We make handling equipment for integrators and small shops that load machine tools, test benches and assembly cells. They need a small six-axis industrial arm that picks parts all round its foot and reaches over a machine's door sill. It stands indoors on a rigid plate and runs two shifts a day.

Our existing control cabinet holds the drives and the safety circuit. Its cables end in a size 10 B power plug and a 12-pole M23 signal plug. Users also need two 12-wire signal lines and four 6 mm air lines at the wrist. No cable may hang outside the arm, where it would snag.

If power fails, the arm must hold its pose with its load, and a person must be able to free the joints at the arm. If the control fails at full speed, the arm itself must stop each of the first four joints. Parts spoilt in doing so may be changed.

| Item | Target or limit |
|---|---|
| Volume | 1,500 a year |
| Load at the tool face | 10 kg |
| Reach, foot axis to wrist centre | 1.15 m |
| Mass of the arm | 77 kg at most |
| Repeatability | 0.05 mm |
| Travel, foot to tool | full turn; −85 to +135°; 250° in all; ±200°; ±115°; ±360° |
| Speed, foot to tool | 220, 160, 220, 450, 370, 640°/s |
| Turning shoulder | within 320 mm of the foot axis |
| Protection | IP40 |
| Storage | down to −20 °C |
| Foot | four M16 bolts on a 190 mm square centred on the foot axis; two 10 mm pins, 60 mm forward and 98 mm to each side |
| Tool face | ISO 9409-1-40-4-M6 |

# The design

**What the load asks for**

I start with the arm stretched level, 10 kg on the flange. With the shoulder 150 mm ahead of axis 1, a 575 mm lower arm and a wrist centre 425 mm out and 40 mm up from the elbow, the reach is 150 + 575 + √(425² + 40²) = 1,152 mm. The flange adds 90 mm. The load alone puts 10 × 9.81 × 1.09 = 107 Nm on the shoulder. With the links I estimate 277 Nm there and 80 Nm at the elbow.

Repeatability picks the gearing. A planetary box with 3 arcminutes of play moves the wrist by 0.00087 × 1,152 = 1 mm. So axes 1 and 2 get cycloidal reducers and the other four get strain-wave units.

**Forks, with the cables on the quiet side**

A one-sided shoulder needs the cables to pass through its reducer. The hollow type that I use at the foot is 181 mm across, but the lower arm's hub is only 180 at its end, and a larger hub adds mass that I cannot spare. I choose forks at shoulder, elbow and wrist. At the first two, the right cheek carries the reducer and the left one a large ball bearing with the cables through its middle. Reducer 2 can then be a solid type, 159 across, with its motor beside it inside the hub. Over its covers the turning shoulder sweeps 285 mm.

For the wrist I could put motors 5 and 6 behind the elbow and drive through nested shafts. Those would fill axis 4, where the hoses must pass. The two motors therefore lie across the wrist body. They weigh 2.4 kg and cost the elbow about 6 Nm. Belts lead to axis 5 and to a cross shaft, whose mitre gears turn reducer 6.

**Six drives**

Axis 1 has a 750 W motor, a 28:86 gear pair and a 36.57 reducer: 112 in all, 210 Nm rated and 620 peak. Gravity asks nothing of it; the stretched arm has about 34 kg m², so the peak gives 18 rad/s². Its reducer also carries the tilt: 277 + 47.7 × 9.81 × 0.15 = 347 Nm against 980 allowed.

Axis 2 uses the same motor at 164:1, for 310 Nm rated against 277. Axis 3 has 400 W at 125:1, for 96 against 80. Axes 4 and 5 each see about 9 Nm from a load 90 mm out, and have 29 and 28. On axis 6 every 10 mm that the load lies off centre asks 1 Nm, and it has 16. At the joints' rated speeds of 249, 180, 247, 500, 415 and 720°/s, the motors turn at no more than about 6,000 rpm.

Twelve M8 screws hold the swing to reducer 1. At 18 kN each and a friction of 0.15 they carry 12 × 18,000 × 0.15 × 0.052 = 1,680 Nm. On axes 1 to 5 a pilot centres the link and a pin only clocks it. On the first four the pin stands in a radial slot, because two round fits would fight over the spacing.

**Castings and the small pieces**

The links are hollow, with closed rooms and cross bores that a die cannot release. At 1,500 a year I sand-cast them in A356 with cores and mill the seats. That asks for 1.25° of draft and 2.5 mm of stock on machined faces. The lower arm's beam is 116 by 108 at its slimmest, with 6 mm walls. Axis 2's peak plus the weight, 1,207 Nm, bends it to about 14 MPa if I ignore its chamfers, so stiffness and pouring set the wall. The castings go out to be aged to T6 before machining.

Covers are die-cast A380, mostly with 3 mm walls. Flat plates and brackets are laser-cut, and bent where needed. Shafts and carriers are turned; the two spur gears are hobbed and hardened. Motors, reducers, bearings, seals, belts and sockets are bought.

Seal lips would wear aluminium, so the four joint seals run on hard steel sleeves shrunk onto the castings. The largest has a bore of 194 mm. From 20 to −20 °C the aluminium shrinks 194 × 0.00001 × 40 = 0.08 mm more than the steel, and I give it 0.10 of grip.

**Stopping a runaway**

A fixed lug cannot give axis 1 a full turn, because lug and stop take up part of the circle. On axes 1 and 4 a cast lug therefore pushes a loose steel dog along a gap until it meets a damper, at ±181° and ±231°.

Axis 2 arrives with ½ × 27.6 × 3.14² = 136 J, and its weight adds about 20. An elastic buffer has twice the peak force of a steady one for the same stroke, and I have left only a few degrees for it. I use mild steel that yields: tubes that fold on axes 1 and 4, tubes that flatten on axis 2, turned cups on axis 3. They are meant to bear the drive's peak unharmed, crumple in a runaway and then be changed.

**One package from foot to wrist**

Seventeen lines climb through the foot: power and resolver leads for five motors, two user cables, four hoses and an earth wire for the shoulder. They are guided in bores of 20 to 24 mm and clamped on each side of axes 1 to 4, so the twist ends at clamps and not at plugs. Only the two leads of motor 4, which branch off at the elbow, twist up to their plugs, and the earth wire up to its lug. Axis 2 bends a free loop in the left cheek. No cable crosses axes 5 and 6. The resolver board lies in the foot under a drip tray, and its battery comes out with the front hatch.

**Building and servicing it**

Assembly runs from the foot up: motor 1, reducer 1 and its stop, swing, lower arm with reducer 2, left cheek, housing, wrist and tilt unit. Each belt goes in with its joint. Then come harness, boards and covers, and last oil, grease and calibration. A window in the swing's rear shows the dampers of axis 1. Belts are tensioned by sliding their motor plates.

**Check against the brief**

- Volume: the processes suit 1,500 a year; casting yield is to be tested. The first castings want an X-ray.
- Load: met at rest on every axis, on estimated link masses, with the load's centre at the tool face. At 100 mm from it the elbow bears 80 + 98 × 0.1 = 90 Nm against 96, and the shoulder 287 against 310. Estimates can't show margins that thin: the links must be weighed before I promise that distance. Axis 2's peak during full slewing would tilt reducer 1 by about 1,200 Nm, so the controller holds that move to the 980 allowed.
- Reach: met, 1,152 mm.
- Mass: missed. I estimate 85 kg, 8 over; the sand-cast walls are the place to save. Before release they must shed those 8 kg, with stiffness and pouring worked out anew; if they can't, would you take 85 kg?
- Repeatability: to be tested. The 0.10 mm of tooth play between pinion and gear becomes 0.07 mm at full reach, so the figure can only hold when approached from one side.
- Travel: met, with ±180, −95 to +155, −210 to +69, ±230, ±130 and ±400°. Softer dampers may take axis 2 back to −85° and axis 3 to 250° in all, which is still enough.
- Speed: met by the ratings above; two shifts a day at these speeds are to be tested.
- Turning shoulder: met, 285 mm.
- IP40: to be tested.
- Storage: to be tested. The largest sleeve, which has the least grip to spare, keeps 0.02 mm of it at −20 °C, before the tolerances of seat and bore; those are still to be worked out.
- Foot face: met, with 18 mm holes on the 190 mm square and 10 mm pin holes 60 mm forward and 98 mm to each side.
- Tool face: met in its diameters (50 mm outside, 25 in the recess), its four M6 threads on a 40 mm circle and its 6 mm pin hole. Its centring recess is 6.5 mm deep, because a tool's 6 mm spigot would bottom in one of 4 mm and hold the faces 2 mm apart; the depth is to be checked against the standard.
- Cabinet plugs and user lines: met in size and number, with a size 10 B and a 12-pin M23 socket at the foot, and two 12-pin sockets and four 6 mm fittings at the wrist. The power socket's contact modules must still be matched to your plug's. All cables run inside; the loop of axis 2 wants a life test.
- Holding the pose: every motor has a brake. Axis 2's must hold 277 / 164 = 1.7 Nm; to be tested. Four buttons on the foot release the brakes, the last one all three of the wrist. They need 24 V from the cabinet, and without it a person trapped in a power cut could not be freed. So the cabinet gets a standby battery with its charger: two 12 V lead blocks of 2.3 Ah in series. It feeds the buttons' own wire alone, so the brakes still close when the power fails. All six brakes draw 2.1 A, and half an hour with every button pressed takes 2.1 × 0.5 = 1.05 Ah. But at that current lead gives little more than half of its 2.3 Ah, so the blocks' size must be worked out with their ageing and the brakes' least voltage. The cabinet is yours: will you add the battery? Until then, freeing the joints in a power cut stays open. Axes 2 and 3 drop when released, so the arm must be propped first; the button panel needs a warning, which the model lacks.
- Runaway: missed at the rear of axis 2 and on axis 3; the other stops are to be tested by crushing dampers. I estimate that a rear hit on axis 2 tilts reducer 1 by 2,400 Nm against 1,960 allowed, and that a hit on axis 3 puts 580 Nm on a reducer that allows 420 at most. Both must be inspected afterwards. A softer stop would need travel that I have given to the user. The brief can spare 10° of it at the rear of axis 2 and 29° on axis 3: before release it must go to softer dampers with a longer stroke, worked out to keep both reducers within their limits, because a broken reducer could drop the forearm. The model doesn't have three changes yet: it still has the heavy castings and the stiff dampers with their short stroke, and no warning on the button panel.

design.py (build123d, millimetres) builds the pieces and their assembly, and ends with product, the parts list, where each made piece names the folder of its shop programs. Part 1 of 5:

FILE: design.py
"""Six-axis industrial arm, 10 kg at 1.15 m. X is forward, Z is up, and the arm's right side is -Y."""

import math
from functools import cache
from types import SimpleNamespace as Feature

from build123d import *


# Axes
SHOULDER = (150, 544)  # axis 2, forward of axis 1 and above the floor
ARM_LENGTH = 575
ELBOW = (0, ARM_LENGTH)
ELBOW_RISE = 40  # axis 4 above axis 3
FOREARM = 425
FLANGE_REACH = 90
POSE = {2: -15.5, 3: -9.5}
RANGES = {1: (-180, 180), 2: (-95, 155), 3: (-210, 69), 4: (-230, 230), 5: (-130, 130), 6: (-400, 400)}
OVERRUN = {1: 1, 2: 1, 3: 0.3, 4: 1}  # degrees from the end of a range to its stop, on axis 2 to the front one

# Shop practice
STOCK = 2.5  # on every machined face of a sand casting
DRAFT = math.tan(math.radians(1.25))  # of the sand castings
DIE_DRAFT = math.tan(math.radians(3.5))
LEAD = 0.5  # lead-in on seats and spigots
FIT = 0.04  # off the diameter of a pilot
PRESS = 0.03  # off the seat of an outer ring in aluminium
SLIDE = 0.025  # play of the ring of a bearing that slides
GRIP, SMALL_GRIP = 0.015, 0.01  # on the seat of an inner ring, m5; the second under 18
RUBBER_PRESS = 0.25  # on the diameter of a seal or cap
GAP = 1  # between two links
MARK_WIDE, MARK_DEEP = 3, 1  # of the lines that axis 1 is set by
GAUGE_PIN, GAUGE_DEEP, GAUGE_EDGE = 3, 3, 4  # holes for the calibration gauge
PITCH = {3: 0.5, 4: 0.7, 5: 0.8, 6: 1, 8: 1.25, 10: 1.5}
CLEAR = {3: 3.4, 4: 4.5, 5: 5.5, 6: 6.6, 8: 9}
SPOT = {3: 6.5, 4: 8, 5: 10, 6: 11, 8: 17}
HEAD = {3: 5.5, 4: 7, 5: 8.5, 6: 10, 8: 13, 10: 16}
KEY = {3: 2.5, 4: 3, 5: 4, 6: 5, 8: 6, 10: 8}
WASHERS = {4: (4.3, 8, 0.5), 8: (8.4, 16, 1.6)}  # ISO 7092 and ISO 7089, under the screws that hold a link
DOWELS = {3: 18, 4: 10, 5: 16, 6: 20, 8: 20}  # lengths, ISO 2338
SLOT_TRAVEL, SLOT_DEEP, SLOT_LEAD = 1, 11, 0.3  # a dowel that only clocks stands in a slot, H7 wide and so much longer toward the pilot or the other dowel
WAYS = {"+X": (1, 0, 0), "-X": (-1, 0, 0), "+Y": (0, 1, 0), "-Y": (0, -1, 0), "+Z": (0, 0, 1), "-Z": (0, 0, -1)}


def ring(circle, count, start=0, centre=(0, 0)):
    """Spots on a bolt circle."""
    turns = [math.radians(start + 360 * k / count) for k in range(count)]
    return [(centre[0] + circle / 2 * math.cos(t), centre[1] + circle / 2 * math.sin(t)) for t in turns]


def grid(us, vs):
    return [(u, v) for u in us for v in vs]


def frame(u0, u1, v0, v1, r):
    """The corner circles of a rounded rectangle."""
    return ((u1 - r, v0 + r, r), (u1 - r, v1 - r, r), (u0 + r, v1 - r, r), (u0 + r, v0 + r, r))


def square(centre, half_u, half_v, r):
    return frame(centre[0] - half_u, centre[0] + half_u, centre[1] - half_v, centre[1] + half_v, r)


def along(oval, spots):
    """Spots given onward from an oval's second centre and across its axis."""
    (u0, v0, _), (u1, v1, _) = oval
    turn = math.atan2(v1 - v0, u1 - u0)
    return [(u1 + s * math.cos(turn) - t * math.sin(turn), v1 + s * math.sin(turn) + t * math.cos(turn)) for s, t in spots]


def paired(*spots):
    return [(s, way * t) for s, t in spots for way in ((1, -1) if t else (1,))]


# Compact servo motors with the usual 80 and 60 flanges, each as long as a stock one with its brake
MOTORS = {
    750: Feature(square=80, corner=10, pilot=70, circle=90, thread=6, flange=12, length=122, shaft=14, shoulder=8, tip=30),
    400: Feature(square=60, corner=9, pilot=50, circle=70, thread=4, flange=8, length=114, shaft=12, shoulder=4, tip=12.7),
    200: Feature(square=60, corner=9, pilot=50, circle=70, thread=4, flange=8, length=97, shaft=12, shoulder=4, tip=12.7),
}
MOTOR_PILOT_HIGH, BRAKE_LONG, RESOLVER_LONG, MOTOR_SEAL = 3, 20, 18, (18, 30, 7)
SHAFT_KEY, KEYWAY_DEEP = 5, 2.3  # DIN 6885
O_RING, O_RING_RECESS, O_RING_SUNK, O_RING_ROOM = 2, 1.5, 1.6, 2.7  # cord; depth of its recess in a face and round a spigot, and their width
PLUGS = {10: (1, 8, 14, 5), 12: (1.5, 12, 17, 6)}  # DIN 908: pitch, length, collar and key of each thread
MOTOR_DECK = 17  # between a large motor and its oil room
PLATE_THICK = 4  # motor plate
PLATE_SLOTS = grid((-37.5, 37.5), (-7, 7))  # across and along the belt
PLATE_TRAVEL = 3

# Belt stages, 5 mm pitch, 9 wide
BELT_PITCH, BELT_WIDE, BELT_THICK, PITCH_LINE = 5, 9, 1.6, 0.57
PULLEY_LONG, PULLEY_RIM, PULLEY_BORE, PULLEY_RECESS, END_WASHER = 13, 1.5, 12, (17, 4), (4.3, 16, 1.5)
PULLEY_SEAT = MOTORS[200].tip - MOTORS[200].shoulder  # shorter than the hub, so that the end screw clamps
PULLEY_KEY, PULLEY_KEY_LONG, PULLEY_KEY_PROUD, PULLEY_KEYWAY, TUBE_KEY_PROUD = 4, 8, 1.5, 1.8, 2.1  # DIN 6885
GROOVE_R, GROOVE_DEEP, GROOVE_LIP = 1.6, 2.2, 0.5  # HTD 5M
MOTOR_TEETH = 24
DRIVEN_TEETH = {3: 30, 4: 34, 5: 24, 6: 24}
REDUCTION = {1: 36.57, 2: 164, 3: 100, 4: 50, 5: 80, 6: 50}

# Base
FOOT, FOOT_THICK, FOOT_CORNER, FOOT_SEAT = 220, 23, 15, 21.5
FOOT_HOLES = grid((-95, 95), (-95, 95))  # for M16 bolts
FOOT_PINS = [(60, -98), (60, 98)]  # for ISO 2338 pins of 10
BASE_TOP, BASE_R_LOW, BASE_R_TOP, BASE_WALL = 260, 109, 127, 9
BOX_REAR, BOX_HALF, BOX_LOW, BOX_HIGH, BOX_EAVE, BOX_RIDGE_HALF = -170, 77, 42, 220, 192, 54
BOX_WINDOW = frame(-50, 50, 66, 186, 12)
BOX_SCREWS = grid((-61, 61), (58, 124, 190))
FLOOR_WINDOW = frame(-102.5, 70, -55, 55, 20)
FLOOR_PLATE = frame(-106, 82, -69, 69, 14)
FLOOR_SCREWS = grid((-70, -8, 54), (-62.5, 62.5))
FLOOR_RECESS = 7
HATCH, HATCH_SEAT = frame(-50, 50, 50, 207, 6), 94
HATCH_WINDOW = frame(-34, 34, 66, 160, 10)
HATCH_SCREWS = grid((-43, 43), (58, 132, 199))
PANEL_AT, PANEL_HALF, PANEL_SEAT = (-138, 127), (24, 62), -90
PANEL = square(PANEL_AT, *PANEL_HALF, 6)
PANEL_SCREWS = grid((-19, 19), (-56, 0, 56))
BUTTONS = [(0, 25 * k - 37.5) for k in range(4)]
BUTTON_THREAD, BUTTON_FLAT, BUTTON_NUT = 16, 7, (19, 3)
OIL_PORT, OIL_PORT_SEAT = (0, 210), -126
DRAIN, DRAIN_SEAT = (0, 190), 119
BASE_PLUG, BASE_PLUG_SEAT = (0, 237), -123.5
BASE_EARTHS = paired((52, 12))  # under the deck

# Axis 1. The stretched arm with its load tilts the reducer by 350 Nm. The controller keeps the accelerations within
# the 980 Nm that the reducer allows; the peak torque of axis 2 comes only in an emergency stop, for which it allows 1960 Nm.
SEAT_1, OIL_FLOOR, MOTOR_1_SEAT = 228, 187, 170
CASE_1, PILOT_1, OUTPUT_1, OUTPUT_1_FACE = 181, 148, 130, 270
CASE_1_SCREWS, OUTPUT_1_SCREWS, SLEEVE_1_SCREWS = ring(165, 12, 15), ring(104, 12, 15), ring(54, 4, 45)
CASE_1_FLANGE, SEAL_1, SLEEVE_1, SLEEVE_1_SEAL = 18, (200, 230, 15), (31, 36), (36, 47, 7)
MODULE_1, PINION_TEETH, GEAR_TEETH = 1, 28, 86
MOTOR_1 = (-MODULE_1 * (PINION_TEETH + GEAR_TEETH) / 2, 0)
GEAR_TOP, GEAR_WIDE, GEAR_BORE, GEAR_SCREWS, BACKLASH = 200, 10, 42, ring(58, 6), 0.05
SLEEVE_1_FLANGE, SLEEVE_1_ENDS, DECK_HOLE, REDUCER_1_ROOF = (66, 4), (178, 278), 33, 266
SLEEVE_1_PILOT, SLEEVE_1_TRACK, SLEEVE_1_LEAD = (42, 12), 14, (1.5, 3.5)  # the pilot centres the sleeve before its lead meets the lip
OUTPUT_1_RING, SKIRT_RING_AT = 120, 256  # O-rings: on the output's face outside its screws, and under the wear sleeve

# Swing
SWING_OVAL = ((0, 394, 107), (*SHOULDER, 93))
SWING_R, SWING_TOP, SWING_FLOOR, SKIRT_LOW = 130, 415, 284, 243
SWING_ROOF = [(-175, 342), (-107, SWING_TOP), (106, SWING_TOP), (131, 375), (300, 375)]
SWING_JOINT, SWING_INNER, SWING_TRAY, SWING_RIM, SWING_OUTER = 97, 108, 116, 148, 168
SWING_COVER_SPOTS = paired((82, 0), (0, 82), (-111, 89), (-220, 95), (-308, 0))
SWING_COVER_SCREWS = along(SWING_OVAL, SWING_COVER_SPOTS)
SWING_LUGS = [(-63, 272), (63, 272)]
LUG_FACE = 122
SWING_NOSE, SWING_NOSE_HALF = [(92, SWING_TOP - 1), (104, 425, 5), (140, 428, 5), (169, 402, 5), (162, 388, 12), (122, 357), (92, 357)], 36
GREASE_PLUG = Plane((134, -40, 407), z_dir=Vector(1, 0, 0).rotate(Axis.Z, -55))  # the cable package is greased through it
ROOF_PLUG_AT, ROOF_PLUG_SUNK = 0.13, 1  # down the roof's rear slope, and in it
SWING_RIDGE, SWING_RIDGE_R = 293, (57, 101)  # in the floor, over the stop
STOP_WINDOW_AT = (0, 275.5)  # the dampers of axis 1 are seen and changed through it, and gearbox 1 is filled to its sill
STOP_WINDOW = [(*spot, 8.5) for spot in ring(31, 2, 0, STOP_WINDOW_AT)]
STOP_COVER, STOP_COVER_SCREWS, STOP_COVER_SEAT, STOP_COVER_THICK = square(STOP_WINDOW_AT, 40, 14, 6), ring(69, 2, 0, STOP_WINDOW_AT), -119, 5
STOP_RING_OUT = 2.8  # from the window's edge to the middle of its O-ring
SWING_EARTH = (-46, -46)
SWING_CORNERS = [(-52, 315, 8), (47, 315, 8), (115, 382, 8), (96, SWING_TOP - 14, 8), (-93, SWING_TOP - 14, 8), (-93, 358, 40)]  # the core hollows the corners under the roof
SWING_CORNERS_Y = (-106, -50)  # from the wall of the right cheek to the metal under the rear dampers
LID, LID_THICK, LID_WINDOW, LID_SCREWS = 172, 3, 140, ring(158, 4)
SWING_WINDOW = (0, 372, 32)
SWING_BOLTS = [(way * x, z) for x, z in ((72, 395), (66, 348), (26, 314)) for way in (1, -1)]
SWING_DOWELS = [(-46, 400), (46, 400)]
SWING_CLAMP = (-185, 130)  # along the cheek, and its seat

# Axis 2
SEAT_2, OUTPUT_2_FACE, MOTOR_2_SEAT = -80, -120, -32
CASE_2, PILOT_2, OUTPUT_2, CASE_2_FLANGE, CHEEK_2_WALL = 159, 134, 118, 18, 14
CASE_2_SCREWS, OUTPUT_2_SCREWS, OUTPUT_2_RING = ring(147, 16, 11.25), ring(96, 12, 15), 40
BEARING_2, SEAL_2, BEARING_2_AT, TRUNNION_2_BORE = (120, 150, 16), (130, 150, 10), 108, 108

# Stops of axis 2. The lower arm lands across mild steel tubes that lie in pockets of the swing, one in its nose and two in the rear edge of its roof.
# They bear the drive's peak torque unharmed, flatten in an overrun at speed, and are then changed. Each stands on a pin that is pressed into its wall.
# tube: diameter, wall and length; room: width of its pocket, which it spreads into; sunk: depth of the pocket
DAMPERS_2 = {"front": Feature(tube=(22, 3, 60), room=30, sunk=16), "rear": Feature(tube=(35, 3, 22), room=47, sunk=18)}
DAMPER_PIN, DAMPER_PIN_DEEP, DAMPER_END_PLAY = 5, 14, 0.5
FRONT_DAMPER_AT = 0.69  # up the arm's gusset
REAR_DAMPERS, REAR_DAMPER_SEAT = paired((-110, 24)), 398
REAR_DAMPER_BOSS, REAR_DAMPER_BOSS_HALF = [(-SWING_R, 368), (-103, 383, 10), (-81, 389, 8), (-73, 405), (-SWING_R, 405)], 17  # under each pocket
GUSSET_PAD = [(80, 45), (80, 185), (30, 185), (12, 139, 30), (58, 45)]  # thickens the arm's wall inward where it meets the front damper
BEAM_RIB = [(-95, 250), (-79, 264, 5), (-62, 265, 2), (-62, 271, 2), (-79, 272, 5), (-95, 286)]  # across its inside, where it meets the rear ones

# Lower arm, about axis 2
HUB_R, HUB_HALF, HUB_TAPER = SWING_OVAL[1][2], SWING_JOINT - GAP, 3
HUB_ROOM = HUB_R - 9, HUB_R - 13  # radius at the motor's deck and at the trunnion, so that the wall thickens toward the risers
HUB_FLAT = 89.3, 6  # from the axis, and wide
BEAM = [(0, -84, 60, 55), (55, -88, 68, 54.5), (139, -89, 27, 54), (420, -82, 45, 53)]  # height, rear, front, half width
BEAM_WALL = 6
BEAM_PAD, BEAM_PAD_FACE = ((52, 62, 6), (22, 112, 6), (-28, 112, 6), (-34, 62, 6)), -64
BEAM_PAD_THREADS, BEAM_BOSS = [(-16, 105), (6, 105)], (-48, 296, 9)  # for the user's brackets
ELBOW_OVAL = ((-15, 367, 63), (*ELBOW, 72))
CROTCH_TOP = 436
CROTCH = [(-110, 378), (-36, CROTCH_TOP), (4, CROTCH_TOP), (28, 405), (43, 350), (110, 350)]
WRIST_SWEEP = [(58, 100), (73, 137), (82, 165), (86, 200), (86, 290)]  # radius of the rolling wrist, and its distance from axis 3
SCOOP_HALF, SCOOP_BEYOND = 52, 2.5  # the crotch's scoops clear it so many degrees beyond each end of the range
ARM_JOINT, ELBOW_JOINT, ELBOW_INNER, ELBOW_TRAY, ELBOW_RIM, ELBOW_OUTER = 56, 66, 80, 88, 120, 138
ELBOW_COVER_SPOTS = paired((63, 0), (0, 63), (-93, 59), (-186, 55), (-262, 0))
ELBOW_COVER_SCREWS = along(ELBOW_OVAL, ELBOW_COVER_SPOTS)
ELBOW_COVER_HOLES = paired((-232, 19))
ARM_WINDOW = (-15, 372, 33)
ARM_BOLTS, ARM_DOWELS = ring(90, 4, 45, ARM_WINDOW), ring(84, 2, 0, ARM_WINDOW)
ARM_JOINT_WALL, ARM_BOLT_BOSS = 13, 9  # round the support's screws; in the beam the lower two have bosses of this radius
ARM_CLAMP = (-145, 98)
OIL_PLUG_TURNS, OIL_PLUG_Y, OIL_PLUG_SEATS = (25, -100), -40, (93, 91)  # gearbox 2 is filled by the lower plug, until oil shows at the upper
OIL_BOSS = [(-55, 91, 4), (-49, 93.5, 10), (0, 94.6, 11), (16, 92, 6)]  # under the upper plug: y, height over the axis, half width

# Axis 3
SEAT_3, OUTPUT_3_FACE, MOTOR_3_SEAT, MOTOR_3 = -80, -54, -96, (-22, 368.7)
CASE_3, PILOT_3, OUTPUT_3, CASE_3_FLANGE, HOUSING_3_WALL = 112, 90, 80, 12, 10
CASE_3_SCREWS, OUTPUT_3_SCREWS = ring(101, 10, 18), ring(60, 8, 22.5)
BEARING_3, SEAL_3, BEARING_3_AT, TRUNNION_3_BORE = (85, 110, 13), (95, 110, 8), 76, 74

# Stop of axis 3: a lug on a ledge of the housing swings from one end of a block on the right cheek to the other.
# The lug is cast on, and wears a steel sleeve. In each end of the block stands a damper, a mild steel cup that bears the drive's peak torque
# unharmed, is upset in an overrun at speed, and is then changed
STOP_3_R, STOP_3_TURN = 90, 10
STOP_3_SLEEVE = Feature(deep=25, wide=30, wall=2, corner=4, long=13, play=0.15)  # EN 10305-5; deep along the radius, play on each side of the lug
STOP_3_BLOCK, STOP_3_Y = (70, 112), -72.5  # its radii, and the level of the dampers
DAMPER_3 = Feature(d=11, bore=8.2, free=16, foot=12, long=20, stem=12)
STOP_3_SEAT = STOP_3_SLEEVE.wide / 2 + DAMPER_3.long  # from the lug's middle to the block's end

# Elbow housing, about axis 3
AXIS_4 = (0, ELBOW_RISE)
NOSE_R, NOSE_END, HOUSING_HALF, HOUSING_REAR, HOUSING_BACK = 56, 126, ELBOW_JOINT - GAP, -72, -101
BELLY = ((0, -26, 53), (0, 30, 53))
REAR = ((0, -26, 54), (45, -35, 16), (45, 60, 16), (0, 42, 55), (-45, 60, 16), (-45, -35, 16))
REAR_SCREWS = [(-51, 64), (51, 64), (-52, -36), (52, -36)]
TOP_PAD, TOP_PAD_HALF = (-46, 92, 7), 29
BELLY_RIB, BELLY_RIB_HALF = ((38, -77, 6), (38, -45, 9)), 45

# Axis 4
SEAT_4, OUTPUT_4_FACE, BULKHEAD, MOTOR_4 = 86, 117, -46, (0, -34.5)
CASE_4, PILOT_4, OUTPUT_4, CASE_4_FLANGE, NECK_WALL = 94, 74, 70, 10, 18
CASE_4_SCREWS, OUTPUT_4_SCREWS = ring(84, 8, 22.5), ring(56, 6, 30)
BEARING_4, SEAL_4, SLEEVE_4 = (40, 52, 7), (85, 100, 9), (27, 30)
TUBE_BORE, TUBE_SEAT, TUBE_ENDS, TUBE_FLANGE, TUBE_SCREWS = 33, 39, (-67, 66), (60, 6), ring(52, 6)
TUBE_PLAY, TUBE_KEY_AT, NECK_END, NECK_HOLE = 0.06, 2.5, 104, 44
TUBE_COLLAR, PULLEY_4_HUB = 43, 4  # the bearing's inner ring lies between the tube's collar and the pulley's hub
PULLEY_4_AT = BULKHEAD - PULLEY_4_HUB - PULLEY_LONG
CIRCLIP, CIRCLIP_GROOVE = (4.3, 1.75, 6), (37, 1.85)  # DIN 471 39: width, thickness and lugs; diameter and width of its groove
GUIDE_ENDS = (TUBE_ENDS[0], 152)
CONDUIT_AT, CONDUIT, CONDUIT_ENDS = (40, 4), (22, 25), (-62, -21)  # leads the cable package past belt 4

# Stops of axes 1 and 4. A lug of the turning casting pushes a dog along a gap in the rim of a steel flange, as far as one
# of two dampers; so the axis gets more than a full turn. The reducer's screws hold the flange, and their heads lie under the dog's floor.
# A damper is a mild steel tube that bears the drive's peak torque unharmed, folds up in an overrun at speed, and is then changed.
#   Axis 1: it yields at 11.6 kN against the drive's 7.6, and takes the stretched arm's 320 J in 19 mm at 17 kN; at its peak of 21 kN the lug bears 155 MPa.
#   Axis 4: it yields at 2 kN against the drive's 1.7, and takes 25 J in 9.5 mm at 2.7 kN; the lug, which passes inside the rim, bears 100 MPa.
# tube: diameter, wall, free length, and depth of its socket; lies: radius and angle of its middle; tiers of the dog: half angle, corner, height
DOG_PLAY, SLOT_CORNER, SOCKET_PLAY = 0.5, 5.5, 0.1
STOPS = {
    1: Feature(bore=148.4, d=184, floor=12, rim=16, rim_bore=0, under=3.5, at=180, tube=(12, 1.5, 36, 5), lies=(81.5, 100), track=83, slot=16, wide=15.2, tiers=((18, 1, 16), (15, SLOT_CORNER, 26))),
    4: Feature(bore=71, d=97.6, floor=7.5, rim=8, rim_bore=82, under=2, at=-90, tube=(6, 0.5, 15, 2.5), lies=(44.1, 120), track=42, slot=25, wide=13.4, tiers=((18, 1, 10),)),
}
STOP_1_ROOM = (147.4, 186, SEAT_1 + CASE_1_FLANGE + STOPS[1].floor + STOPS[1].rim + GAP)  # in the swing, for the rim: bore, diameter, roof

# The lips of the joints' seals run on steel: bore, diameter and length of each sleeve. It is warmed to 150 C (on axis 1, over its O-ring, to 100 C)
# and shrunk on with retaining compound; its seat is so much larger that the aluminium does not shrink away from it above -30 C
WEAR_SLEEVES, WEAR_LEAD = {1: (194, SEAL_1[0], 18), 2: (125, SEAL_2[0], 11), 3: (90, SEAL_3[0], 10), 4: (81, SEAL_4[0], 13)}, 25
WEAR_NOSE = {1: 2.5, 2: 1, 3: 1, 4: 1.5}  # each sleeve enters its seal from the back, by a lead that starts so far under the track
SHRINK = {1: 0.1, 2: 0.1, 3: 0.08, 4: 0.08}

# Each link is dowelled to its reducer's output, and the screws bear on a steel ring: the dowel and its spot; bore, diameter, thickness
OUTPUT_DOWELS = {1: (8, (52, 0)), 2: (8, (48, 0)), 3: (6, (30, 0)), 4: (6, (28, 0)), 5: (4, (20, 0))}
CLAMP_RINGS = {1: (88, 120, 3), 2: (80, 112, 3), 3: (46, 71, 2), 4: (46, 66, 2)}
# No cutter reaches a slot in the tilt housing, so its dowel is a diamond pin, pressed in with its relieved sides along the radius
DIAMOND_PIN = Feature(d=OUTPUT_DOWELS[5][0], head=3.96, land=1, flank=30)

# Wrist body, about the wrist centre
NECK = NOSE_END + GAP - FOREARM
WRIST = ((0, 0, 50), (-215, 17, 40), (-268, 36, 16), (-200, 0, 86), (-268, -36, 16), (-215, -17, 40))
WRIST_CROWN, FORK_HALF, WRIST_SIDE, WRIST_OUTER = 5, 40, 48, 69
WRIST_CROTCH = [(-106, -70), (-84, -38), (-84, 38), (-106, 70)]
WRIST_COVER_SCREWS = paired((8, 41), (-82, 44), (-158, 47), (-274, 42))
WRIST_COVER_HOLES = paired((-116, 32))
USER_PLATE, USER_SEAT, USER_THICK = frame(-266, -176, -29, 29, 16), 63, 8
USER_WINDOW = frame(-252, -196, -23, 23, 8)
WRIST_PAD, WRIST_PAD_FACE = frame(-238, -188, -22, 22, 10), -65
WRIST_PAD_WALL = 9  # the core hollows the pad from inside
USER_SCREWS = [(-259, -15), (-259, 15), (-186, -19), (-186, 19)]
USER_SOCKETS, USER_AIR = [(-212, -12), (-212, 12)], [(-240, 11 * k - 16.5) for k in range(4)]

# Axes 5 and 6
MOTOR_5, MOTOR_6, WRIST_CAP = (-125, 0), (-200, 0), (68, 8)
SEAT_5, OUTPUT_5_FACE, CASE_5, PILOT_5, OUTPUT_5, TILT_5_WALL = -45, -22, 70, 54, 50, 6
CASE_5_SCREWS, OUTPUT_5_SCREWS, CARRIER_SCREWS = ring(62, 8, 22.5), ring(40, 6, 30), ring(40, 6)
BEARING_5, BEARING_6, CARRIER_PILOT, CARRIER_END = (50, 65, 7), (12, 21, 5), 27, 27
SEAL_6, SEAL_6_BACK, SEAL_6_LEAD, CARRIER_RING_AT = (12, 19, 5), 38, (0.5, 1), 34.5  # the seal lies between the cross shaft's bearings
WAY_PLUG, WAY_PLUG_SUNK = 10, 0.5  # plugs with thread sealant shut the ways to the screws of output 5
MITRE_MODULE, MITRE_TEETH, MITRE_BORE, MITRE_BACK, MITRE_PIN, MITRE_SHAFT_END = 1.25, 20, 10, CARRIER_END, 21, 13

# Tilt unit and flange
TILT_R, TILT_HALF, COLLAR_R, COLLAR, SEAT_6 = 46, FORK_HALF - GAP, 39, 52, 72
CASE_6, CASE_6_FLANGE, CASE_6_SCREWS, FLANGE_THICK = 72, 7, ring(64, 8, 22.5), 10
PILOT_6, OUTPUT_6, OUTPUT_6_SCREWS = 56, 48, ring(40, 8, 22.5)
# The mitre gears run in a sealed room of 130 cm3. It takes 55 cm3 of fluid grease by one plug while the other lets the air out;
# the air that is left keeps the pressure under 0.2 bar when the room warms by 40 K
TILT_PLUGS, TILT_PLUG_SEAT = [(-4, 0), (16, 0)], -42.5
FLANGE, FLANGE_RECESS, FLANGE_THREADS, FLANGE_PIN = 50, 25, ring(40, 4, 45), (0, 20)  # ISO 9409-1-40-4-M6

# Covers
COVER_WALL, COVER_SEAT, COVER_STOCK, SCALLOP = 3, 4.5, 1.2, 5
SWING_CHAMFER, ELBOW_CHAMFER = 14, 11
WRIST_FACE = ((0, 0, 42), (-213, 2, 47), (-232, 7, 39), (-222, 0, 50.5), (-232, -7, 39), (-213, -2, 47))
REAR_FACE = ((0, -22, 46), (30, -30, 19), (30, 54, 19), (0, 40, 47), (-30, 54, 19), (-30, -30, 19))
PANEL_THICK, PANEL_WELL, PANEL_HIGH = 4.5, 5, 14

# Plates, sockets and boards
BOX_PLATE = ((68, 52, 8), (68, 188, 8), (48, 210, 8), (-48, 210, 8), (-68, 188, 8), (-68, 52, 8))
BOX_PLATE_THICK, FLOOR_THICK, AIR_INLET_LONG = 5, 4, 21
AIR_PORT = (9.728, 0.907)  # G1/8, ISO 228
POWER_AT, POWER_FLANGE, POWER_WINDOW, POWER_SCREWS = (0, 158), (46.5, 21.5), (32.5, 17.5), grid((-41.5, 41.5), (-16, 16))  # size 10 B, EN 175301-801
EARTH_WASHER, EARTH_LUG_THICK, USER_SOCKET_BEHIND = (4.3, 8, 0.5), 1, 14
SIGNAL_AT, BOX_SOCKETS, BOX_AIR, EARTH_AT = (-14, 82), [(14, 82), (37, 82)], [(22 * k - 25, 114) for k in range(4)], (-42, 114)
CLAMP_THICK, CLAMP_WIDE, CLAMP_ROOM, CLAMP_SCREWS = 1.5, 14, (29, 30), paired((0, 23))
# The cable package is clamped on each side of axes 1 to 4: in four saddles, and in the slit ends of the conduit and of the guide tube
BUNDLES = 24, 20  # bores that guide it, up to the shoulder and beyond the elbow
SQUEEZED = 21.5, 19.5, 18  # bores that grip it: up to the shoulder, at the elbow and beyond it
BUSHES = {"deck": (BUNDLES[0], DECK_HOLE + 1, 7), "saddle": (SQUEEZED[0], 30.5, CLAMP_WIDE), "elbow": (SQUEEZED[1], 30.5, CLAMP_WIDE)}
MOUTHS = {"conduit": (BUNDLES[1], CONDUIT[0], 24.8), "housing": (SQUEEZED[2], CONDUIT[0], 24.8), "guide": (24, SLEEVE_4[0], 31), "neck": (SQUEEZED[2], SLEEVE_4[0], 31)}  # bore, seat, collar
MOUTH_LONG, MOUTH_COLLAR, SLIT = 10, 2, (3, 16)
CLIP_BAND, CLIP_WORM, CLIP_BACK, CLIP_WAY = (9, 0.7), (9, 14), 5, 8  # DIN 3017: band, housing; its middle from the tube's end; the hole to its screw
DECK_CLAMP, DECK_BRACKET, DECK_BRACKET_SCREWS = (15.5, 152), (3, 26), paired((34, 20))  # the saddle's seat and height; thickness and foot of its bracket
BRIDGE_SCREWS, BRIDGE_THICK, BRIDGE_CLAMP = [ring(114, 1, turn)[0] for turn in (7, 173, -173, -7)], 4, 0  # across the end of trunnion 2, with its saddle on the axis
WRAP = (36, 20, 36, 1)  # round the flat stretch between trunnion 2 and its motor: width, height, length, wall
TRAY, TRAY_THICK, TRAY_POSTS, TRAY_POST = (166, 42, 7), 1.5, grid((-77, 77), (0,)), 22  # over the measuring board and its converters
BATTERY, BATTERY_PAD, BATTERY_AT, BATTERY_SEAT = (29, 52), 1.5, (0, 113), 8  # in the hatch
BOARD_AT, BOARD_THICK, STANDOFF = (-16, 0), 1.6, 8
MEASURING_BOARD, BOARD_SCREWS = (140, 96), grid((-65, 0, 65), (-43, 43))
RESOLVER_PLUGS, BATTERY_PLUG, LINK_PLUG = [(x, y) for y in (41, -41) for x in (-42, -18, 18)], (64, 24), (-64, -26)
BRAKE_BOARD, BRAKE_BOARD_AT, BRAKE_PLUGS, BUTTON_PINS, BUTTON_HOLE = (22, 96), -75, [(0, -25), (0, 25)], (-2.5, 2.5), 1.3


def lay(axis, level):
    """The sketch plane across an axis; its two coordinates are the other axes in order."""
    return {"X": Plane.YZ.offset(level), "Y": Plane.XZ.offset(-level), "Z": Plane.XY.offset(level)}[axis[-1]]


def on(way, level, *spots):
    """A plane at each spot, looking that way."""
    flat = lay(way, level)
    return [Plane(flat.from_local_coords((s[0], s[1], 0)), flat.x_dir, WAYS[way]) for s in spots or [(0, 0)]]


def shifted(spots, centre):
    return [(u + centre[0], v + centre[1]) for u, v in spots]


def hull(circles, grow=0):
    """The outline that wraps the circles (u, v, radius), which are listed anticlockwise."""
    rounds = [(Vector(u, v), r + grow) for u, v, r in circles]
    if len(rounds) == 1:
        return Face(Wire.make_circle(rounds[0][1], Plane(rounds[0][0])))
    pairs = list(zip(rounds, rounds[1:] + rounds[:1]))
    outward = [(b - a).normalized().rotate(Axis.Z, -math.degrees(math.acos((ra - rb) / (b - a).length))) for (a, ra), (b, rb) in pairs]
    edges = []
    for k, ((a, ra), (b, rb)) in enumerate(pairs):
        before, after = outward[k - 1], outward[k]
        sweep = math.degrees(math.atan2(before.cross(after).Z, before.dot(after))) % 360
        edges.append(Edge.make_three_point_arc(a + before * ra, a + before.rotate(Axis.Z, sweep / 2) * ra, a + after * ra))
        edges.append(Edge.make_line(a + after * ra, b + after * rb))
    return Face(Wire(edges))


def disc(centre, d):
    return hull([(centre[0], centre[1], d / 2)])


def outline(points):
    """A polygon; a third number rounds that corner."""
    corners, edges = [Vector(p[0], p[1]) for p in points], []
    ends = []
    for k, (corner, point) in enumerate(zip(corners, points)):
        back, ahead = (corners[k - 1] - corner).normalized(), (corners[(k + 1) % len(corners)] - corner).normalized()
        r, half = point[2] if len(point) > 2 else 0, math.radians(back.get_angle(ahead)) / 2
        ends.append((corner + back * r / math.tan(half), corner + (back + ahead).normalized() * r * (1 / math.sin(half) - 1), corner + ahead * r / math.tan(half)) if r else (corner,))
    for here, there in zip(ends, ends[1:] + ends[:1]):
        if len(here) > 1:
            edges.append(Edge.make_three_point_arc(*here))
        edges.append(Edge.make_line(here[-1], there[0]))
    return Face(Wire(edges))


def sector(inner, outer, half, corner, turn=0, beyond=0):
    """A part of a ring, with rounded corners; its middle is turned so far from +X, and its ends lie so far beyond their radii."""
    arcs = [[Vector(r, 0).rotate(Axis.Z, turn + way * k * (half + math.degrees(math.asin(beyond / r)))) for k in (-1, 0, 1)] for r, way in ((outer, 1), (inner, -1))]
    face = Face(Wire([edge for here, there in zip(arcs, arcs[::-1]) for edge in (Edge.make_three_point_arc(*here), Edge.make_line(here[2], there[0]))]))
    return face.fillet_2d(corner, face.vertices())


def stack(axis, *levels, mode=Mode.ADD, ruled=True):
    """Lofts through (level, sketch) pairs along an axis."""
    loft([lay(axis, level) * sketch for level, sketch in levels], ruled=ruled, mode=mode)


def prism(axis, sketch, start, end, mode=Mode.ADD):
    extrude(lay(axis, start) * sketch, end - start, dir=WAYS["+" + axis], mode=mode)


def spin(profile, axis="Z", centre=(0, 0), mode=Mode.ADD):
    """Revolves a profile of (radius, level) about a line along that axis."""
    place = on("+" + axis, 0, centre)[0]
    revolve(Plane(place.origin, place.x_dir, -place.y_dir) * outline(profile), Axis(place.origin, place.z_dir), mode=mode)


def steps(*rows):
    """The profile of a stepped round body from rows of (diameter, start, end)."""
    return [(0, rows[0][1]), *[(d / 2, level) for d, *levels in rows for level in levels], (0, rows[-1][2])]


def drafted(axis, u0, u1, v0, v1, reach, mode=Mode.ADD):
    """A block that has these sizes at reach from the parting plane and grows toward it."""
    box = lambda g: outline([(u0 - g, v0 - g), (u1 + g, v0 - g), (u1 + g, v1 + g), (u0 - g, v1 + g)])
    stack(axis, (-reach, box(0)), (0, box(DRAFT * reach)), (reach, box(0)), mode=mode)


def blend(part, radius, where=lambda spot: True):
    """Rounds the seams that the last feature made."""
    fillet([edge for edge in part.edges(Select.NEW) if where(edge @ 0.5)], radius)


def cheek(oval, y):
    """A cheek's outline at y, where its draft has narrowed it."""
    return hull(oval, -DRAFT * abs(y))


def above(line, y=0):
    """All that lies above a line of (x, z), drafted for y."""
    return outline([*[(x, z - DRAFT * abs(y) * 1.7) for x, z in line], (line[-1][0], 750), (line[0][0], 750)])

class Machining:
    """The machined features of a piece: each is cut from the part being built and kept for the shop."""

    of = {}

    def __init__(self, piece):
        self.features, self.solids = Machining.of.setdefault(piece, []), []
        self.features.clear()

    def __enter__(self):
        return self

    def __exit__(self, *error):
        if not any(error):
            add(self.solids, mode=Mode.SUBTRACT)

    def _round(self, place, profile):
        self.solids.append(place * Solid.revolve(Plane.XZ * outline(profile), 360, Axis.Z))

    def _slab(self, kind, name, way, top, floor, sketch, **more):
        shape = lay(way, floor) * sketch
        self.solids.append(Solid.extrude(shape, Vector(WAYS[way]) * abs(top - floor)))
        self.features.append(Feature(kind=kind, name=name, way=Vector(WAYS[way]), shape=shape, high=abs(top - floor), **more))

    def face(self, name, way, level, sketch, high=3 * STOCK):
        """An open face, level within the sketch."""
        self._slab("face", name, way, level + high, level, sketch)

    def pocket(self, name, way, top, floor, sketch):
        self._slab("pocket", name, way, top, floor, sketch)

    def edge(self, name, way, top, floor, circles, wide):
        """The outside of an outline."""
        self._slab("edge", name, way, top, floor, hull(circles, wide) - hull(circles))

    def bore(self, name, place, d, depth, lead=LEAD, fit=True, over=0):
        """A round seat that goes in from the place; over clears as far above it."""
        mouth = [(d / 2, -lead), (d / 2 + lead, 0), (d / 2 + lead, 0.1), (0, 0.1)] if lead else [(d / 2, over), (0, over)]
        self._round(place, [(0, -depth), (d / 2, -depth), *mouth])
        self.features.append(Feature(kind="bore", name=name, way=place.z_dir, place=place, d=d, depth=depth, lead=lead, fit=fit, over=over))

    def relief(self, name, place, d, depth, over=0):
        self.bore(name, place, d, depth, lead=0, fit=False, over=over)

    def spigot(self, name, place, d, depth, out, lead=LEAD):
        """A round boss that ends at the place, and the shoulder round it."""
        self._round(place, [(d / 2 - lead, 0), (d / 2, -lead), (d / 2, -depth), (out / 2, -depth), (out / 2, 0.1), (d / 2 - lead, 0.1)])
        self.features.append(Feature(kind="spigot", name=name, way=place.z_dir, place=place, d=d, depth=depth, out=out, lead=lead))

    def back_face(self, name, place, d, hole, high=5):
        """A seat behind a wall, reached through the hole in it."""
        self._round(place, [(0, -high), (d / 2, -high), (d / 2, 0), (0, 0)])
        self.features.append(Feature(kind="back", name=name, way=place.z_dir, place=place, d=d, hole=hole, high=high))

    def channel(self, name, way, top, floor, circles, wide):
        """A groove in a face, with its middle on an outline."""
        self._slab("channel", name, way, top, floor, hull(circles, wide / 2) - hull(circles, -wide / 2), wide=wide)

    def neck(self, name, place, d):
        """An O-ring's groove round a spigot, with its middle at the place."""
        floor, *ends = o_ring_groove(d, 0)
        self._round(place, hoop(floor, (d + 1, *ends)))
        self.features.append(Feature(kind="neck", name=name, way=place.z_dir, place=place, d=d, floor=floor, wide=O_RING_ROOM))

    def slits(self, name, place, d):
        """Two cuts across a tube's end, which leave four jaws."""
        wide, deep = SLIT
        self.solids += [place * Rot(0, 0, turn) * Solid.make_box(d + 2, wide, deep + 1, Plane((-d / 2 - 1, -wide / 2, -deep))) for turn in (0, 90)]
        self.features.append(Feature(kind="slits", name=name, way=place.z_dir, place=place, d=d, wide=wide, depth=deep))

    def _holes(self, kind, name, places, profile, **more):
        for place in places:
            self._round(place, profile)
        self.features.append(Feature(kind=kind, name=name, way=places[0].z_dir, places=places, **more))

    def spot(self, name, places, d, high):
        """Flat seats, sunk from that height."""
        self._holes("spot", name, places, steps((d, 0, high)), d=d, high=high)

    def drill(self, name, places, d, depth, over=0):
        self._holes("drill", name, places, [(0, -depth - 0.18 * d), (d / 2, -depth), (d / 2, over + 0.1), (0, over + 0.1)], d=d, depth=depth, over=over)

    def tap(self, name, places, d, depth, pitch=None, jig=False):
        """Threads; those that lie too deep for the mill are cut in a jig, with long tools."""
        pitch = pitch or PITCH[d]
        core, deep = round(d - pitch + 0.001, 1), depth + 2.5 * pitch
        mouth = [(d / 2, 0.1)] if jig else [(d / 2, -0.2), (d / 2 + 0.3, 0.1)]
        profile = [(0, -deep - (0.3 if jig else 0.18) * core), (core / 2, -deep), (core / 2, -depth), (d / 2, -depth), *mouth, (0, 0.1)]
        self._holes("jig" if jig else "tap", name, places, profile, d=d, depth=depth, pitch=pitch, core=core, deep=deep)

    def ream(self, name, places, d, depth):
        core, deep = d - 0.2, depth + 1
        profile = [(0, -deep - 0.18 * core), (core / 2, -deep), (core / 2, -depth), (d / 2, -depth), (d / 2, -0.3), (d / 2 + 0.4, 0.1), (0, 0.1)]
        self._holes("ream", name, places, profile, d=d, depth=depth, core=core, deep=deep)

    def slot(self, name, place, d):
        """A dowel's slot, which lies along the place's X."""
        section = lambda level, grow=0: place.offset(level) * hull([(way * SLOT_TRAVEL / 2, 0, d / 2) for way in (-1, 1)], grow)
        levels = section(-SLOT_DEEP), section(-SLOT_LEAD), section(0.1, SLOT_LEAD + 0.1)
        self.solids.append(Solid.make_loft([level.outer_wire() for level in levels], True))
        self.features.append(Feature(kind="slot", name=f"{name} {d} H7", way=place.z_dir, shape=levels[0], high=SLOT_DEEP))

    def mark(self, name, place, long):
        """An engraved line along the place's Y."""
        line = hull(((0, -long / 2, MARK_WIDE / 2), (0, long / 2, MARK_WIDE / 2)))
        self.solids.append(place * Solid.extrude(Plane.XY.offset(-MARK_DEEP) * line, (0, 0, 2 * MARK_DEEP)))
        self.features.append(Feature(kind="mark", name=name, way=place.z_dir, place=place, d=long, depth=MARK_DEEP))

    def large_motor_seat(self, way, level, centre):
        """Pilot, O-ring recess and blind threads of a 750 W motor, whose shaft runs in oil."""
        motor, seat = MOTORS[750], on(way, level, centre)[0]
        self.bore("motor pilot", seat, motor.pilot, MOTOR_PILOT_HIGH + 1, lead=0)
        self.relief("O-ring recess", seat, motor.pilot + 2 * O_RING_ROOM, O_RING_RECESS)
        self.tap("motor screws", on(way, level, *ring(motor.circle, 4, 45, centre)), motor.thread, 10, jig=True)

    def output_dowel(self, axis, way, level, depth):
        """The pilot centres the link, and a diamond pin clocks it in a round hole."""
        d, spot = OUTPUT_DOWELS[axis]
        self.ream("output dowel", on(way, level, spot), d, depth)

    def output_slot(self, axis, way, level, centre=(0, 0)):
        """The pilot centres the link, and the dowel clocks it in a radial slot."""
        d, spot = OUTPUT_DOWELS[axis]
        self.slot("output dowel slot", on(way, level, *shifted([spot], centre))[0], d)

    def dog_slot(self, axis, way, top, floor):
        """The dog's way in the turning casting; what it leaves of the ring is the lug."""
        stop = STOPS[axis]
        half = RANGES[axis][1] + OVERRUN[axis] - dog_travel(axis) + stop.tiers[-1][0]
        self.pocket("dog slot", way, top, floor, sector(stop.track - stop.slot / 2, stop.track + stop.slot / 2, half, SLOT_CORNER, stop.at))

    def plug_seat(self, name, places, d, high=4):
        pitch, long, collar, _ = PLUGS[d]
        self.spot(name + " seat", places, collar + 1, high)
        self.tap(name, places, d, long + 2, pitch)

    def damper_pockets(self, end, places):
        """Flat seats for the dampers of axis 2, which lie along each place's X."""
        damper = DAMPERS_2[end]
        for place in places:
            floor = place * hull(square((0, 0), damper.tube[2] / 2 + DAMPER_END_PLAY, damper.room / 2, SLOT_CORNER))
            self.solids.append(Solid.extrude(floor, place.z_dir * damper.sunk))
            self.features.append(Feature(kind="pocket", name=f"{end} damper seat", way=place.z_dir, shape=floor, high=damper.sunk))
        self.drill(f"{end} damper pin", places, DAMPER_PIN + SOCKET_PLAY, DAMPER_PIN_DEEP)

    def jig_drill(self, name, places, d, depth):
        """Plain holes that are drilled in a jig."""
        self._holes("jig", name, places, [(0, -depth - 0.3 * d), (d / 2, -depth), (d / 2, 0.1), (0, 0.1)], core=d, deep=depth, pitch=None)


# At zero, two reamed holes stand in line across each joint, and take the two pins of a calibration gauge
GAUGE_HOLES = {
    "Base": on("+Y", BASE_R_TOP, (0, BASE_TOP - GAUGE_EDGE)),
    "Swing": on("+Y", BASE_R_TOP, (0, BASE_TOP + GAP + GAUGE_EDGE)) + on("+Z", SHOULDER[1] + HUB_R - 2, (SHOULDER[0], -SWING_JOINT - GAUGE_EDGE)),
    "Lower arm": on("+Z", HUB_R - 2.5, (0, GAUGE_EDGE - HUB_HALF)) + on("+Z", ARM_LENGTH + ELBOW_OVAL[1][2] - 1.5, (0, -ELBOW_JOINT - GAUGE_EDGE)),
    "Housing": on("+Z", ELBOW_OVAL[1][2] - 2.5, (0, GAUGE_EDGE - HOUSING_HALF)) + on("+Z", ELBOW_RISE + NOSE_R, (NOSE_END - GAUGE_EDGE, 0)),
    "Wrist body": on("+Z", NOSE_R, (NECK + GAUGE_EDGE, 0)) + on("+Z", WRIST[0][2] + 1, (0, -FORK_HALF - GAUGE_EDGE)),
    "Tilt housing": on("+Z", TILT_R, (0, GAUGE_EDGE - TILT_HALF)) + on("-Z", 0.5 - COLLAR_R, (SEAT_6 - GAUGE_EDGE, 0)),
    "Tool flange": on("-Y", -FLANGE / 2, (0, GAUGE_EDGE)),
}


def gauge_holes(piece):
    r = GAUGE_PIN / 2
    hole = Solid.revolve(Plane.XZ * outline([(0, -GAUGE_DEEP - 0.6 * r), (r, -GAUGE_DEEP), (r, 1), (0, 1)]), 360, Axis.Z)
    add([place * hole for place in GAUGE_HOLES[piece]], mode=Mode.SUBTRACT)


def dog_travel(axis):
    """Degrees from a dog's place at zero to a damper."""
    stop = STOPS[axis]
    (d, _, free, _), (r, turn) = stop.tube, stop.lies
    return math.floor(10 * (turn - math.degrees(math.atan2(free / 2, r - d / 2)) - stop.tiers[0][0])) / 10


def dog_room(axis):
    """From the flange of a reducer's case to the floor of the dog's slot."""
    return STOPS[axis].floor + STOPS[axis].tiers[-1][2] + DOG_PLAY


def plate_screws(centre, upright):
    """The four screws of a motor plate whose belt runs upright or level."""
    return shifted(PLATE_SLOTS if upright else [(v, u) for u, v in PLATE_SLOTS], centre)


def motor_window(centre, upright):
    return square(centre, *((31.5, 33) if upright else (33, 31.5)), 10)


def plate_rim():
    """The corner circles of a motor plate whose belt runs along X."""
    ears = [(v + math.copysign(PLATE_TRAVEL / 2, v), u, 5) for u, v in PLATE_SLOTS]
    return sorted([(*spot, 4.8) for spot in ring(MOTORS[200].circle, 4, 45)] + ears, key=lambda c: math.atan2(c[1], c[0]))


def motor_3_pad(r, corner):
    """Its outline round the ears of the motor's plate, and round the corners."""
    return tuple((MOTOR_3[0] - v, MOTOR_3[1] + u, r if abs(v) > MOTORS[400].square / 2 else corner) for u, v, _ in plate_rim())


def clamp_screws(oval, clamp):
    return along(oval, paired((clamp[0], 23)))


class Turning:
    """The turned profiles of each piece, as (radius, z) with z rising, and its grooves, kept for the shop."""

    of, grooves = {}, {}


def broken(rows, way, edge, leads=None):
    """The profile of rows of (diameter, start, end), with its edges broken; way is 1 outside and -1 in a bore.
    A row that leads names starts with a cone, so deep and so long."""
    corners = [(d / 2, z) for d, *levels in rows for z in levels]
    beyond = corners[0][0] - way * 9, corners[-1][0] - way * 9
    radii, profile = [beyond[0], *[r for r, _ in corners], beyond[1]], []
    for k, (r, z) in enumerate(corners):
        step = way * (r - radii[k + 2 if k % 2 else k])
        deep, long = (leads or {}).get(k / 2, [min(edge, step / 3)] * 2)
        ends = [(r - way * deep, z), (r, z - long if k % 2 else z + long)]
        profile += [(r, z)] if step <= 0 else ends[::-1] if k % 2 else ends
    return profile


def turned(piece, outside, inside=(), edge=LEAD, leads=None, grooves=()):
    """Revolves a round piece about Z from the rows of its outside and its bore, and cuts its grooves."""
    skin = broken(outside, 1, edge, leads)
    bore = broken(inside, -1, edge) if inside else []
    Turning.of[piece], Turning.grooves[piece] = (skin, bore), grooves
    spin(skin + (bore[::-1] or [(0, skin[-1][1]), (0, skin[0][1])]))
    for row in grooves:
        ring_groove(*row)


def ring_groove(floor, start, end):
    spin(hoop(floor, (floor + 4 * O_RING_SUNK, start, end)), mode=Mode.SUBTRACT)


def o_ring_groove(d, middle):
    """The floor, start and end of an O-ring's groove round a spigot."""
    return d - 2 * O_RING_SUNK, middle - O_RING_ROOM / 2, middle + O_RING_ROOM / 2


def hoop(bore, *rows):
    """The profile of a stepped ring from rows of (diameter, start, end)."""
    return [(bore / 2, rows[0][1]), *steps(*rows)[1:-1], (bore / 2, rows[-1][2])]


def holes(spots, d, start, end):
    with Locations(*[(u, v, start) for u, v in spots]):
        Cylinder(d / 2, end - start, align=(Align.CENTER, Align.CENTER, Align.MIN), mode=Mode.SUBTRACT)


def hexagon(across, start, end, mode=Mode.ADD):
    prism("Z", outline(ring(across / math.cos(math.pi / 6), 6)), start, end, mode)


def pulley_key(seat):
    """The outline of a pulley's key, seen along X, on a shaft whose shoulder is at that height."""
    r = PULLEY_KEY / 2
    return hull(((0, seat + 0.2 + r, r), (0, seat + 0.2 + PULLEY_KEY_LONG - r, r)))


def half_tooth(module, teeth, r, backlash):
    """Half the angle that an involute tooth of 20 degrees spans at that radius."""
    involute = lambda angle: math.tan(angle) - angle
    pressure = math.radians(20)
    return (math.pi / 2 - backlash / module) / teeth + involute(pressure) - involute(math.acos(min(1, module * teeth / 2 * math.cos(pressure) / r)))


def spur(module, teeth):
    """The outline of a spur gear, with a tooth on +X."""
    pitch = module * teeth / 2
    levels = pitch - 1.25 * module, pitch - 0.3 * module, pitch + module
    edges = []
    for k in range(teeth):
        point = lambda r, side, turn=k: Vector(r, 0).rotate(Axis.Z, 360 * turn / teeth + side * math.degrees(half_tooth(module, teeth, r, BACKLASH)))
        rise, fall = [point(r, -1) for r in levels], [point(r, 1) for r in reversed(levels)]
        edges += [Edge.make_three_point_arc(*rise), Edge.make_three_point_arc(rise[2], point(levels[2], 0), fall[0]), Edge.make_three_point_arc(*fall), Edge.make_line(fall[2], point(levels[0], -1, k + 1))]
    return Face(Wire(edges))


def keyed(d, wide=SHAFT_KEY, deep=KEYWAY_DEEP):
    """A bore with its DIN 6885 keyway on +X."""
    return disc((0, 0), d) + outline([(0, -wide / 2), (d / 2 + deep, -wide / 2), (d / 2 + deep, wide / 2), (0, wide / 2)])


# Base


def base_radius(z):
    return BASE_R_LOW + (BASE_R_TOP - BASE_R_LOW) * (z - FOOT_THICK) / (BASE_TOP - FOOT_THICK)


@cache
def base_skin():
    """The base as the mould forms it, with its stock."""
    half, over = FOOT / 2 + STOCK, BASE_TOP + 8

    def box(y, top):
        g = DRAFT * (BOX_HALF - abs(y))
        rear, neck = BOX_REAR - STOCK - g, 3 - FOOT / 2 - g
        return y, outline([(-50, 12), (-50, top + 16 + g), (rear, top + g), (rear, BOX_LOW - g), (neck, BOX_LOW - g, 6), (neck, 12)])

    with BuildPart() as rear_box:
        stack("Y", box(-BOX_HALF, BOX_EAVE), box(-BOX_RIDGE_HALF, BOX_HIGH), box(0, BOX_HIGH), box(BOX_RIDGE_HALF, BOX_HIGH), box(BOX_HALF, BOX_EAVE))
        fillet([e for e in rear_box.edges().filter_by(Plane.XZ) if e.length > 100 and (e @ 0.5).Z > BOX_EAVE and abs((e @ 0.5).Y) > 1], 10)
    with BuildPart() as skin:
        spin([(0, 10), (112, 10), (112, 22.5), (base_radius(25), 25, 4), (base_radius(over), over), (0, over)])
        add(rear_box.part)
        blend(skin, 6, lambda spot: spot.Z > 60)
        drafted("Y", -half, half, -STOCK, FOOT_THICK, half)
        stack("Y", (PANEL_SEAT - STOCK, hull(PANEL, 1)), (8 - BOX_HALF, hull(PANEL, 3)))
        spin([(0, OIL_PORT_SEAT - STOCK), (13, OIL_PORT_SEAT - STOCK), (16, -112), (0, -112)], "Y", OIL_PORT)
        drafted("Y", -250, 250, -50, BASE_TOP + STOCK, 135, Mode.INTERSECT)
    return skin.part


@cache
def base_room():
    """The core of the base, with its prints."""
    deck, inner = MOTOR_1_SEAT - STOCK, lambda z: base_radius(z) - BASE_WALL

    def box(y, top):
        rear, neck = BOX_REAR + 10, FLOOR_WINDOW[2][0] - FLOOR_WINDOW[2][2]
        return y, outline([(-60, 21), (-60, deck), (-106, deck, 4), (-120, top + 4, 5), (rear, top, 5), (rear, BOX_LOW + 8, 5), (neck + 1, BOX_LOW + 8, 8), (neck + 1, 21)])

    with BuildPart() as room:
        spin([(0, 20), (inner(20), 20, 5), (inner(deck), deck, 6), (0, deck)])
        prism("Z", hull(frame(HATCH_SEAT - 12, 150, -58, 58, 5)), 10, 200, Mode.SUBTRACT)
        stack("Y", box(-70, BOX_EAVE - 4), box(-50, BOX_HIGH - 8), box(50, BOX_HIGH - 8), box(70, BOX_EAVE - 4))
        prism("Z", hull(FLOOR_WINDOW), -40, 30)
        prism("X", hull(BOX_WINDOW), BOX_REAR - 35, BOX_REAR + 20)
        prism("X", hull(HATCH_WINDOW), 70, 110)
        prism("X", hull(HATCH, -STOCK), HATCH_SEAT + STOCK, 160)
        spin([(0, deck - 5), (DECK_HOLE / 2, deck - 5), (DECK_HOLE / 2, OIL_FLOOR + STOCK), (PILOT_1 / 2 - STOCK, OIL_FLOOR + STOCK, 3), (PILOT_1 / 2 - STOCK, SEAT_1 + STOCK),
              (100.5, SEAT_1 + STOCK, 3), (100.5, BASE_TOP - SEAL_1[2] + STOCK), (SEAL_1[1] / 2 - STOCK, BASE_TOP - SEAL_1[2] + STOCK, 3), (SEAL_1[1] / 2 - STOCK, BASE_TOP + 40), (0, BASE_TOP + 40)])
        spin([(0, deck - 5), (32.5, deck - 5), (32.5, MOTOR_1_SEAT + 6, 3), (0, MOTOR_1_SEAT + 6)], "Z", MOTOR_1)
    return room.part


@cache
def make_base():
    foot = square((0, 0), FOOT / 2, FOOT / 2, FOOT_CORNER)
    with BuildPart() as base:
        add(base_skin())
        add(base_room(), mode=Mode.SUBTRACT)
        with Machining("Base") as cut:
            cut.face("sole", "-Z", 0, hull(square((0, 0), 118, 118, 2)))
            cut.edge("foot", "-Z", 0, FOOT_THICK + 7, foot, 14)
            cut.pocket("floor plate recess", "-Z", 0, FLOOR_RECESS, hull(FLOOR_PLATE, 0.5))
            cut.pocket("motor seat", "-Z", MOTOR_1_SEAT - 5, MOTOR_1_SEAT, hull(frame(MOTOR_1[0] - 42, BASE_EARTHS[0][0] + 12, -50, 50, 26)))
            cut.large_motor_seat("-Z", MOTOR_1_SEAT, MOTOR_1)
            cut.drill("anchor holes", on("-Z", 0, *FOOT_HOLES), 18, FOOT_THICK + 1)
            cut.ream("locating pins", on("-Z", 0, *FOOT_PINS), 10, 15)
            cut.tap("floor plate screws", on("-Z", FLOOR_RECESS, *FLOOR_SCREWS), 4, 9)
            cut.tap("earth screws", on("-Z", MOTOR_1_SEAT, *BASE_EARTHS), 4, 8, jig=True)
            cut.tap("cable bracket screws", on("-Z", MOTOR_1_SEAT, *DECK_BRACKET_SCREWS), 4, 9, jig=True)

            cut.face("top", "+Z", BASE_TOP, disc((0, 0), 262))
            cut.bore("seal seat", on("+Z", BASE_TOP)[0], SEAL_1[1], SEAL_1[2], lead=1)
            cut.relief("reducer seat", on("+Z", BASE_TOP - SEAL_1[2])[0], 206, BASE_TOP - SEAL_1[2] - SEAT_1)
            cut.bore("reducer pilot", on("+Z", SEAT_1)[0], PILOT_1, SEAT_1 - OIL_FLOOR, lead=1)
            cut.bore("sleeve seal seat", on("+Z", OIL_FLOOR)[0], SLEEVE_1_SEAL[1], SLEEVE_1_SEAL[2])
            cut.relief("sleeve way", on("+Z", OIL_FLOOR - SLEEVE_1_SEAL[2])[0], SLEEVE_1[1] + 2, 3)
            cut.relief("pinion way", on("+Z", OIL_FLOOR, MOTOR_1)[0], 33, 14)
            cut.tap("reducer screws", on("+Z", SEAT_1, *CASE_1_SCREWS), 8, 21)

            cut.pocket("hatch seat", "+X", 130, HATCH_SEAT, hull(HATCH, 0.5))
            cut.tap("hatch screws", on("+X", HATCH_SEAT, *HATCH_SCREWS), 4, 9)
            cut.face("connector plate seat", "-X", BOX_REAR, hull(frame(-82, 82, 36, 226, 2)))
            cut.tap("connector plate screws", on("-X", BOX_REAR, *BOX_SCREWS), 4, 9)
            cut.plug_seat("rear plug", on("-X", BASE_PLUG_SEAT, BASE_PLUG), 12, 12)
            cut.drill("rear plug way", on("-X", BASE_PLUG_SEAT, BASE_PLUG), 6, 23)

            cut.pocket("button panel seat", "-Y", PANEL_SEAT - 4, PANEL_SEAT, hull(PANEL, 5))
            cut.pocket("button window", "-Y", PANEL_SEAT, -66, hull(square(PANEL_AT, 12, 50, 9)))
            cut.tap("button panel screws", on("-Y", PANEL_SEAT, *shifted(PANEL_SCREWS, PANEL_AT)), 3, 7)
            cut.mark("axis 1 mark", on("-Y", 0.3 - BASE_R_TOP, (0, BASE_TOP - 3))[0], 8)
            cut.spot("oil port seat", on("-Y", OIL_PORT_SEAT, OIL_PORT), 30, 4)
            cut.tap("oil port", on("-Y", OIL_PORT_SEAT, OIL_PORT), 12, 13, 1.5)
            cut.drill("oil way", on("-Y", OIL_PORT_SEAT, OIL_PORT), 6, 54)
            cut.spot("drain seat", on("+Y", DRAIN_SEAT, DRAIN), 18, 4)
            cut.tap("drain", on("+Y", DRAIN_SEAT, DRAIN), 10, 10, 1)
            cut.drill("drain way", on("+Y", DRAIN_SEAT, DRAIN), 6, DRAIN_SEAT - PILOT_1 / 2 + 2)
            for way in ("-Y", "+Y"):
                for x0, x1 in ((73, 126), (-126, -73)):
                    cut.pocket("anchor washer seat", way, sum(WAYS[way]) * 111, sum(WAYS[way]) * 79.5, hull(frame(x0, x1, FOOT_SEAT, FOOT_SEAT + 15, 7)))
        gauge_holes("Base")
    return base.part


# Swing


def tray(oval, screws, floor, rim, boss, boss_top, pad=None):
    """The room under a side cover, between the bosses of its screws."""
    way, slope = math.copysign(1, rim), 2 * DRAFT * abs(rim - floor)
    out = rim + way * 5
    with BuildPart() as room:
        stack("Y", (floor, hull(oval, -DRAFT * abs(rim) - 6 - slope)), (out, hull(oval, -DRAFT * abs(rim) - 6)))
        fillet(room.faces().sort_by(Axis.Y)[0 if way > 0 else -1].edges(), 3)
        for spot in screws:
            stack("Y", (floor - way, disc(spot, 16)), (out + way, disc(spot, 13)), mode=Mode.SUBTRACT)
        stack("Y", (floor - way, disc(oval[1], boss + 8)), (boss_top, disc(oval[1], boss)), mode=Mode.SUBTRACT)
        if pad:
            stack("Y", (floor - way, hull(pad[0], 2)), (pad[1], hull(pad[0])), mode=Mode.SUBTRACT)
    return room.part


def fork_relief(oval, roof, joint, inner):
    """The step between a cheek's flat inner face and its round boss."""
    way = math.copysign(1, inner)
    lower = [(x - math.copysign(1, x), z - 1) for x, z in roof]
    with BuildPart() as relief:
        stack("Y", (joint - way * 20, above(lower)), (inner, above(roof)))
        stack("Y", (joint - way * 21, disc(oval[1], 2 * oval[1][2] + 2)), (inner + way, disc(oval[1], 2 * oval[1][2] + 8)), mode=Mode.SUBTRACT)
    return relief.part


def clamp_pad(oval, clamp):
    return tuple((*spot, 9) for spot in clamp_screws(oval, clamp)), clamp[1] + STOCK
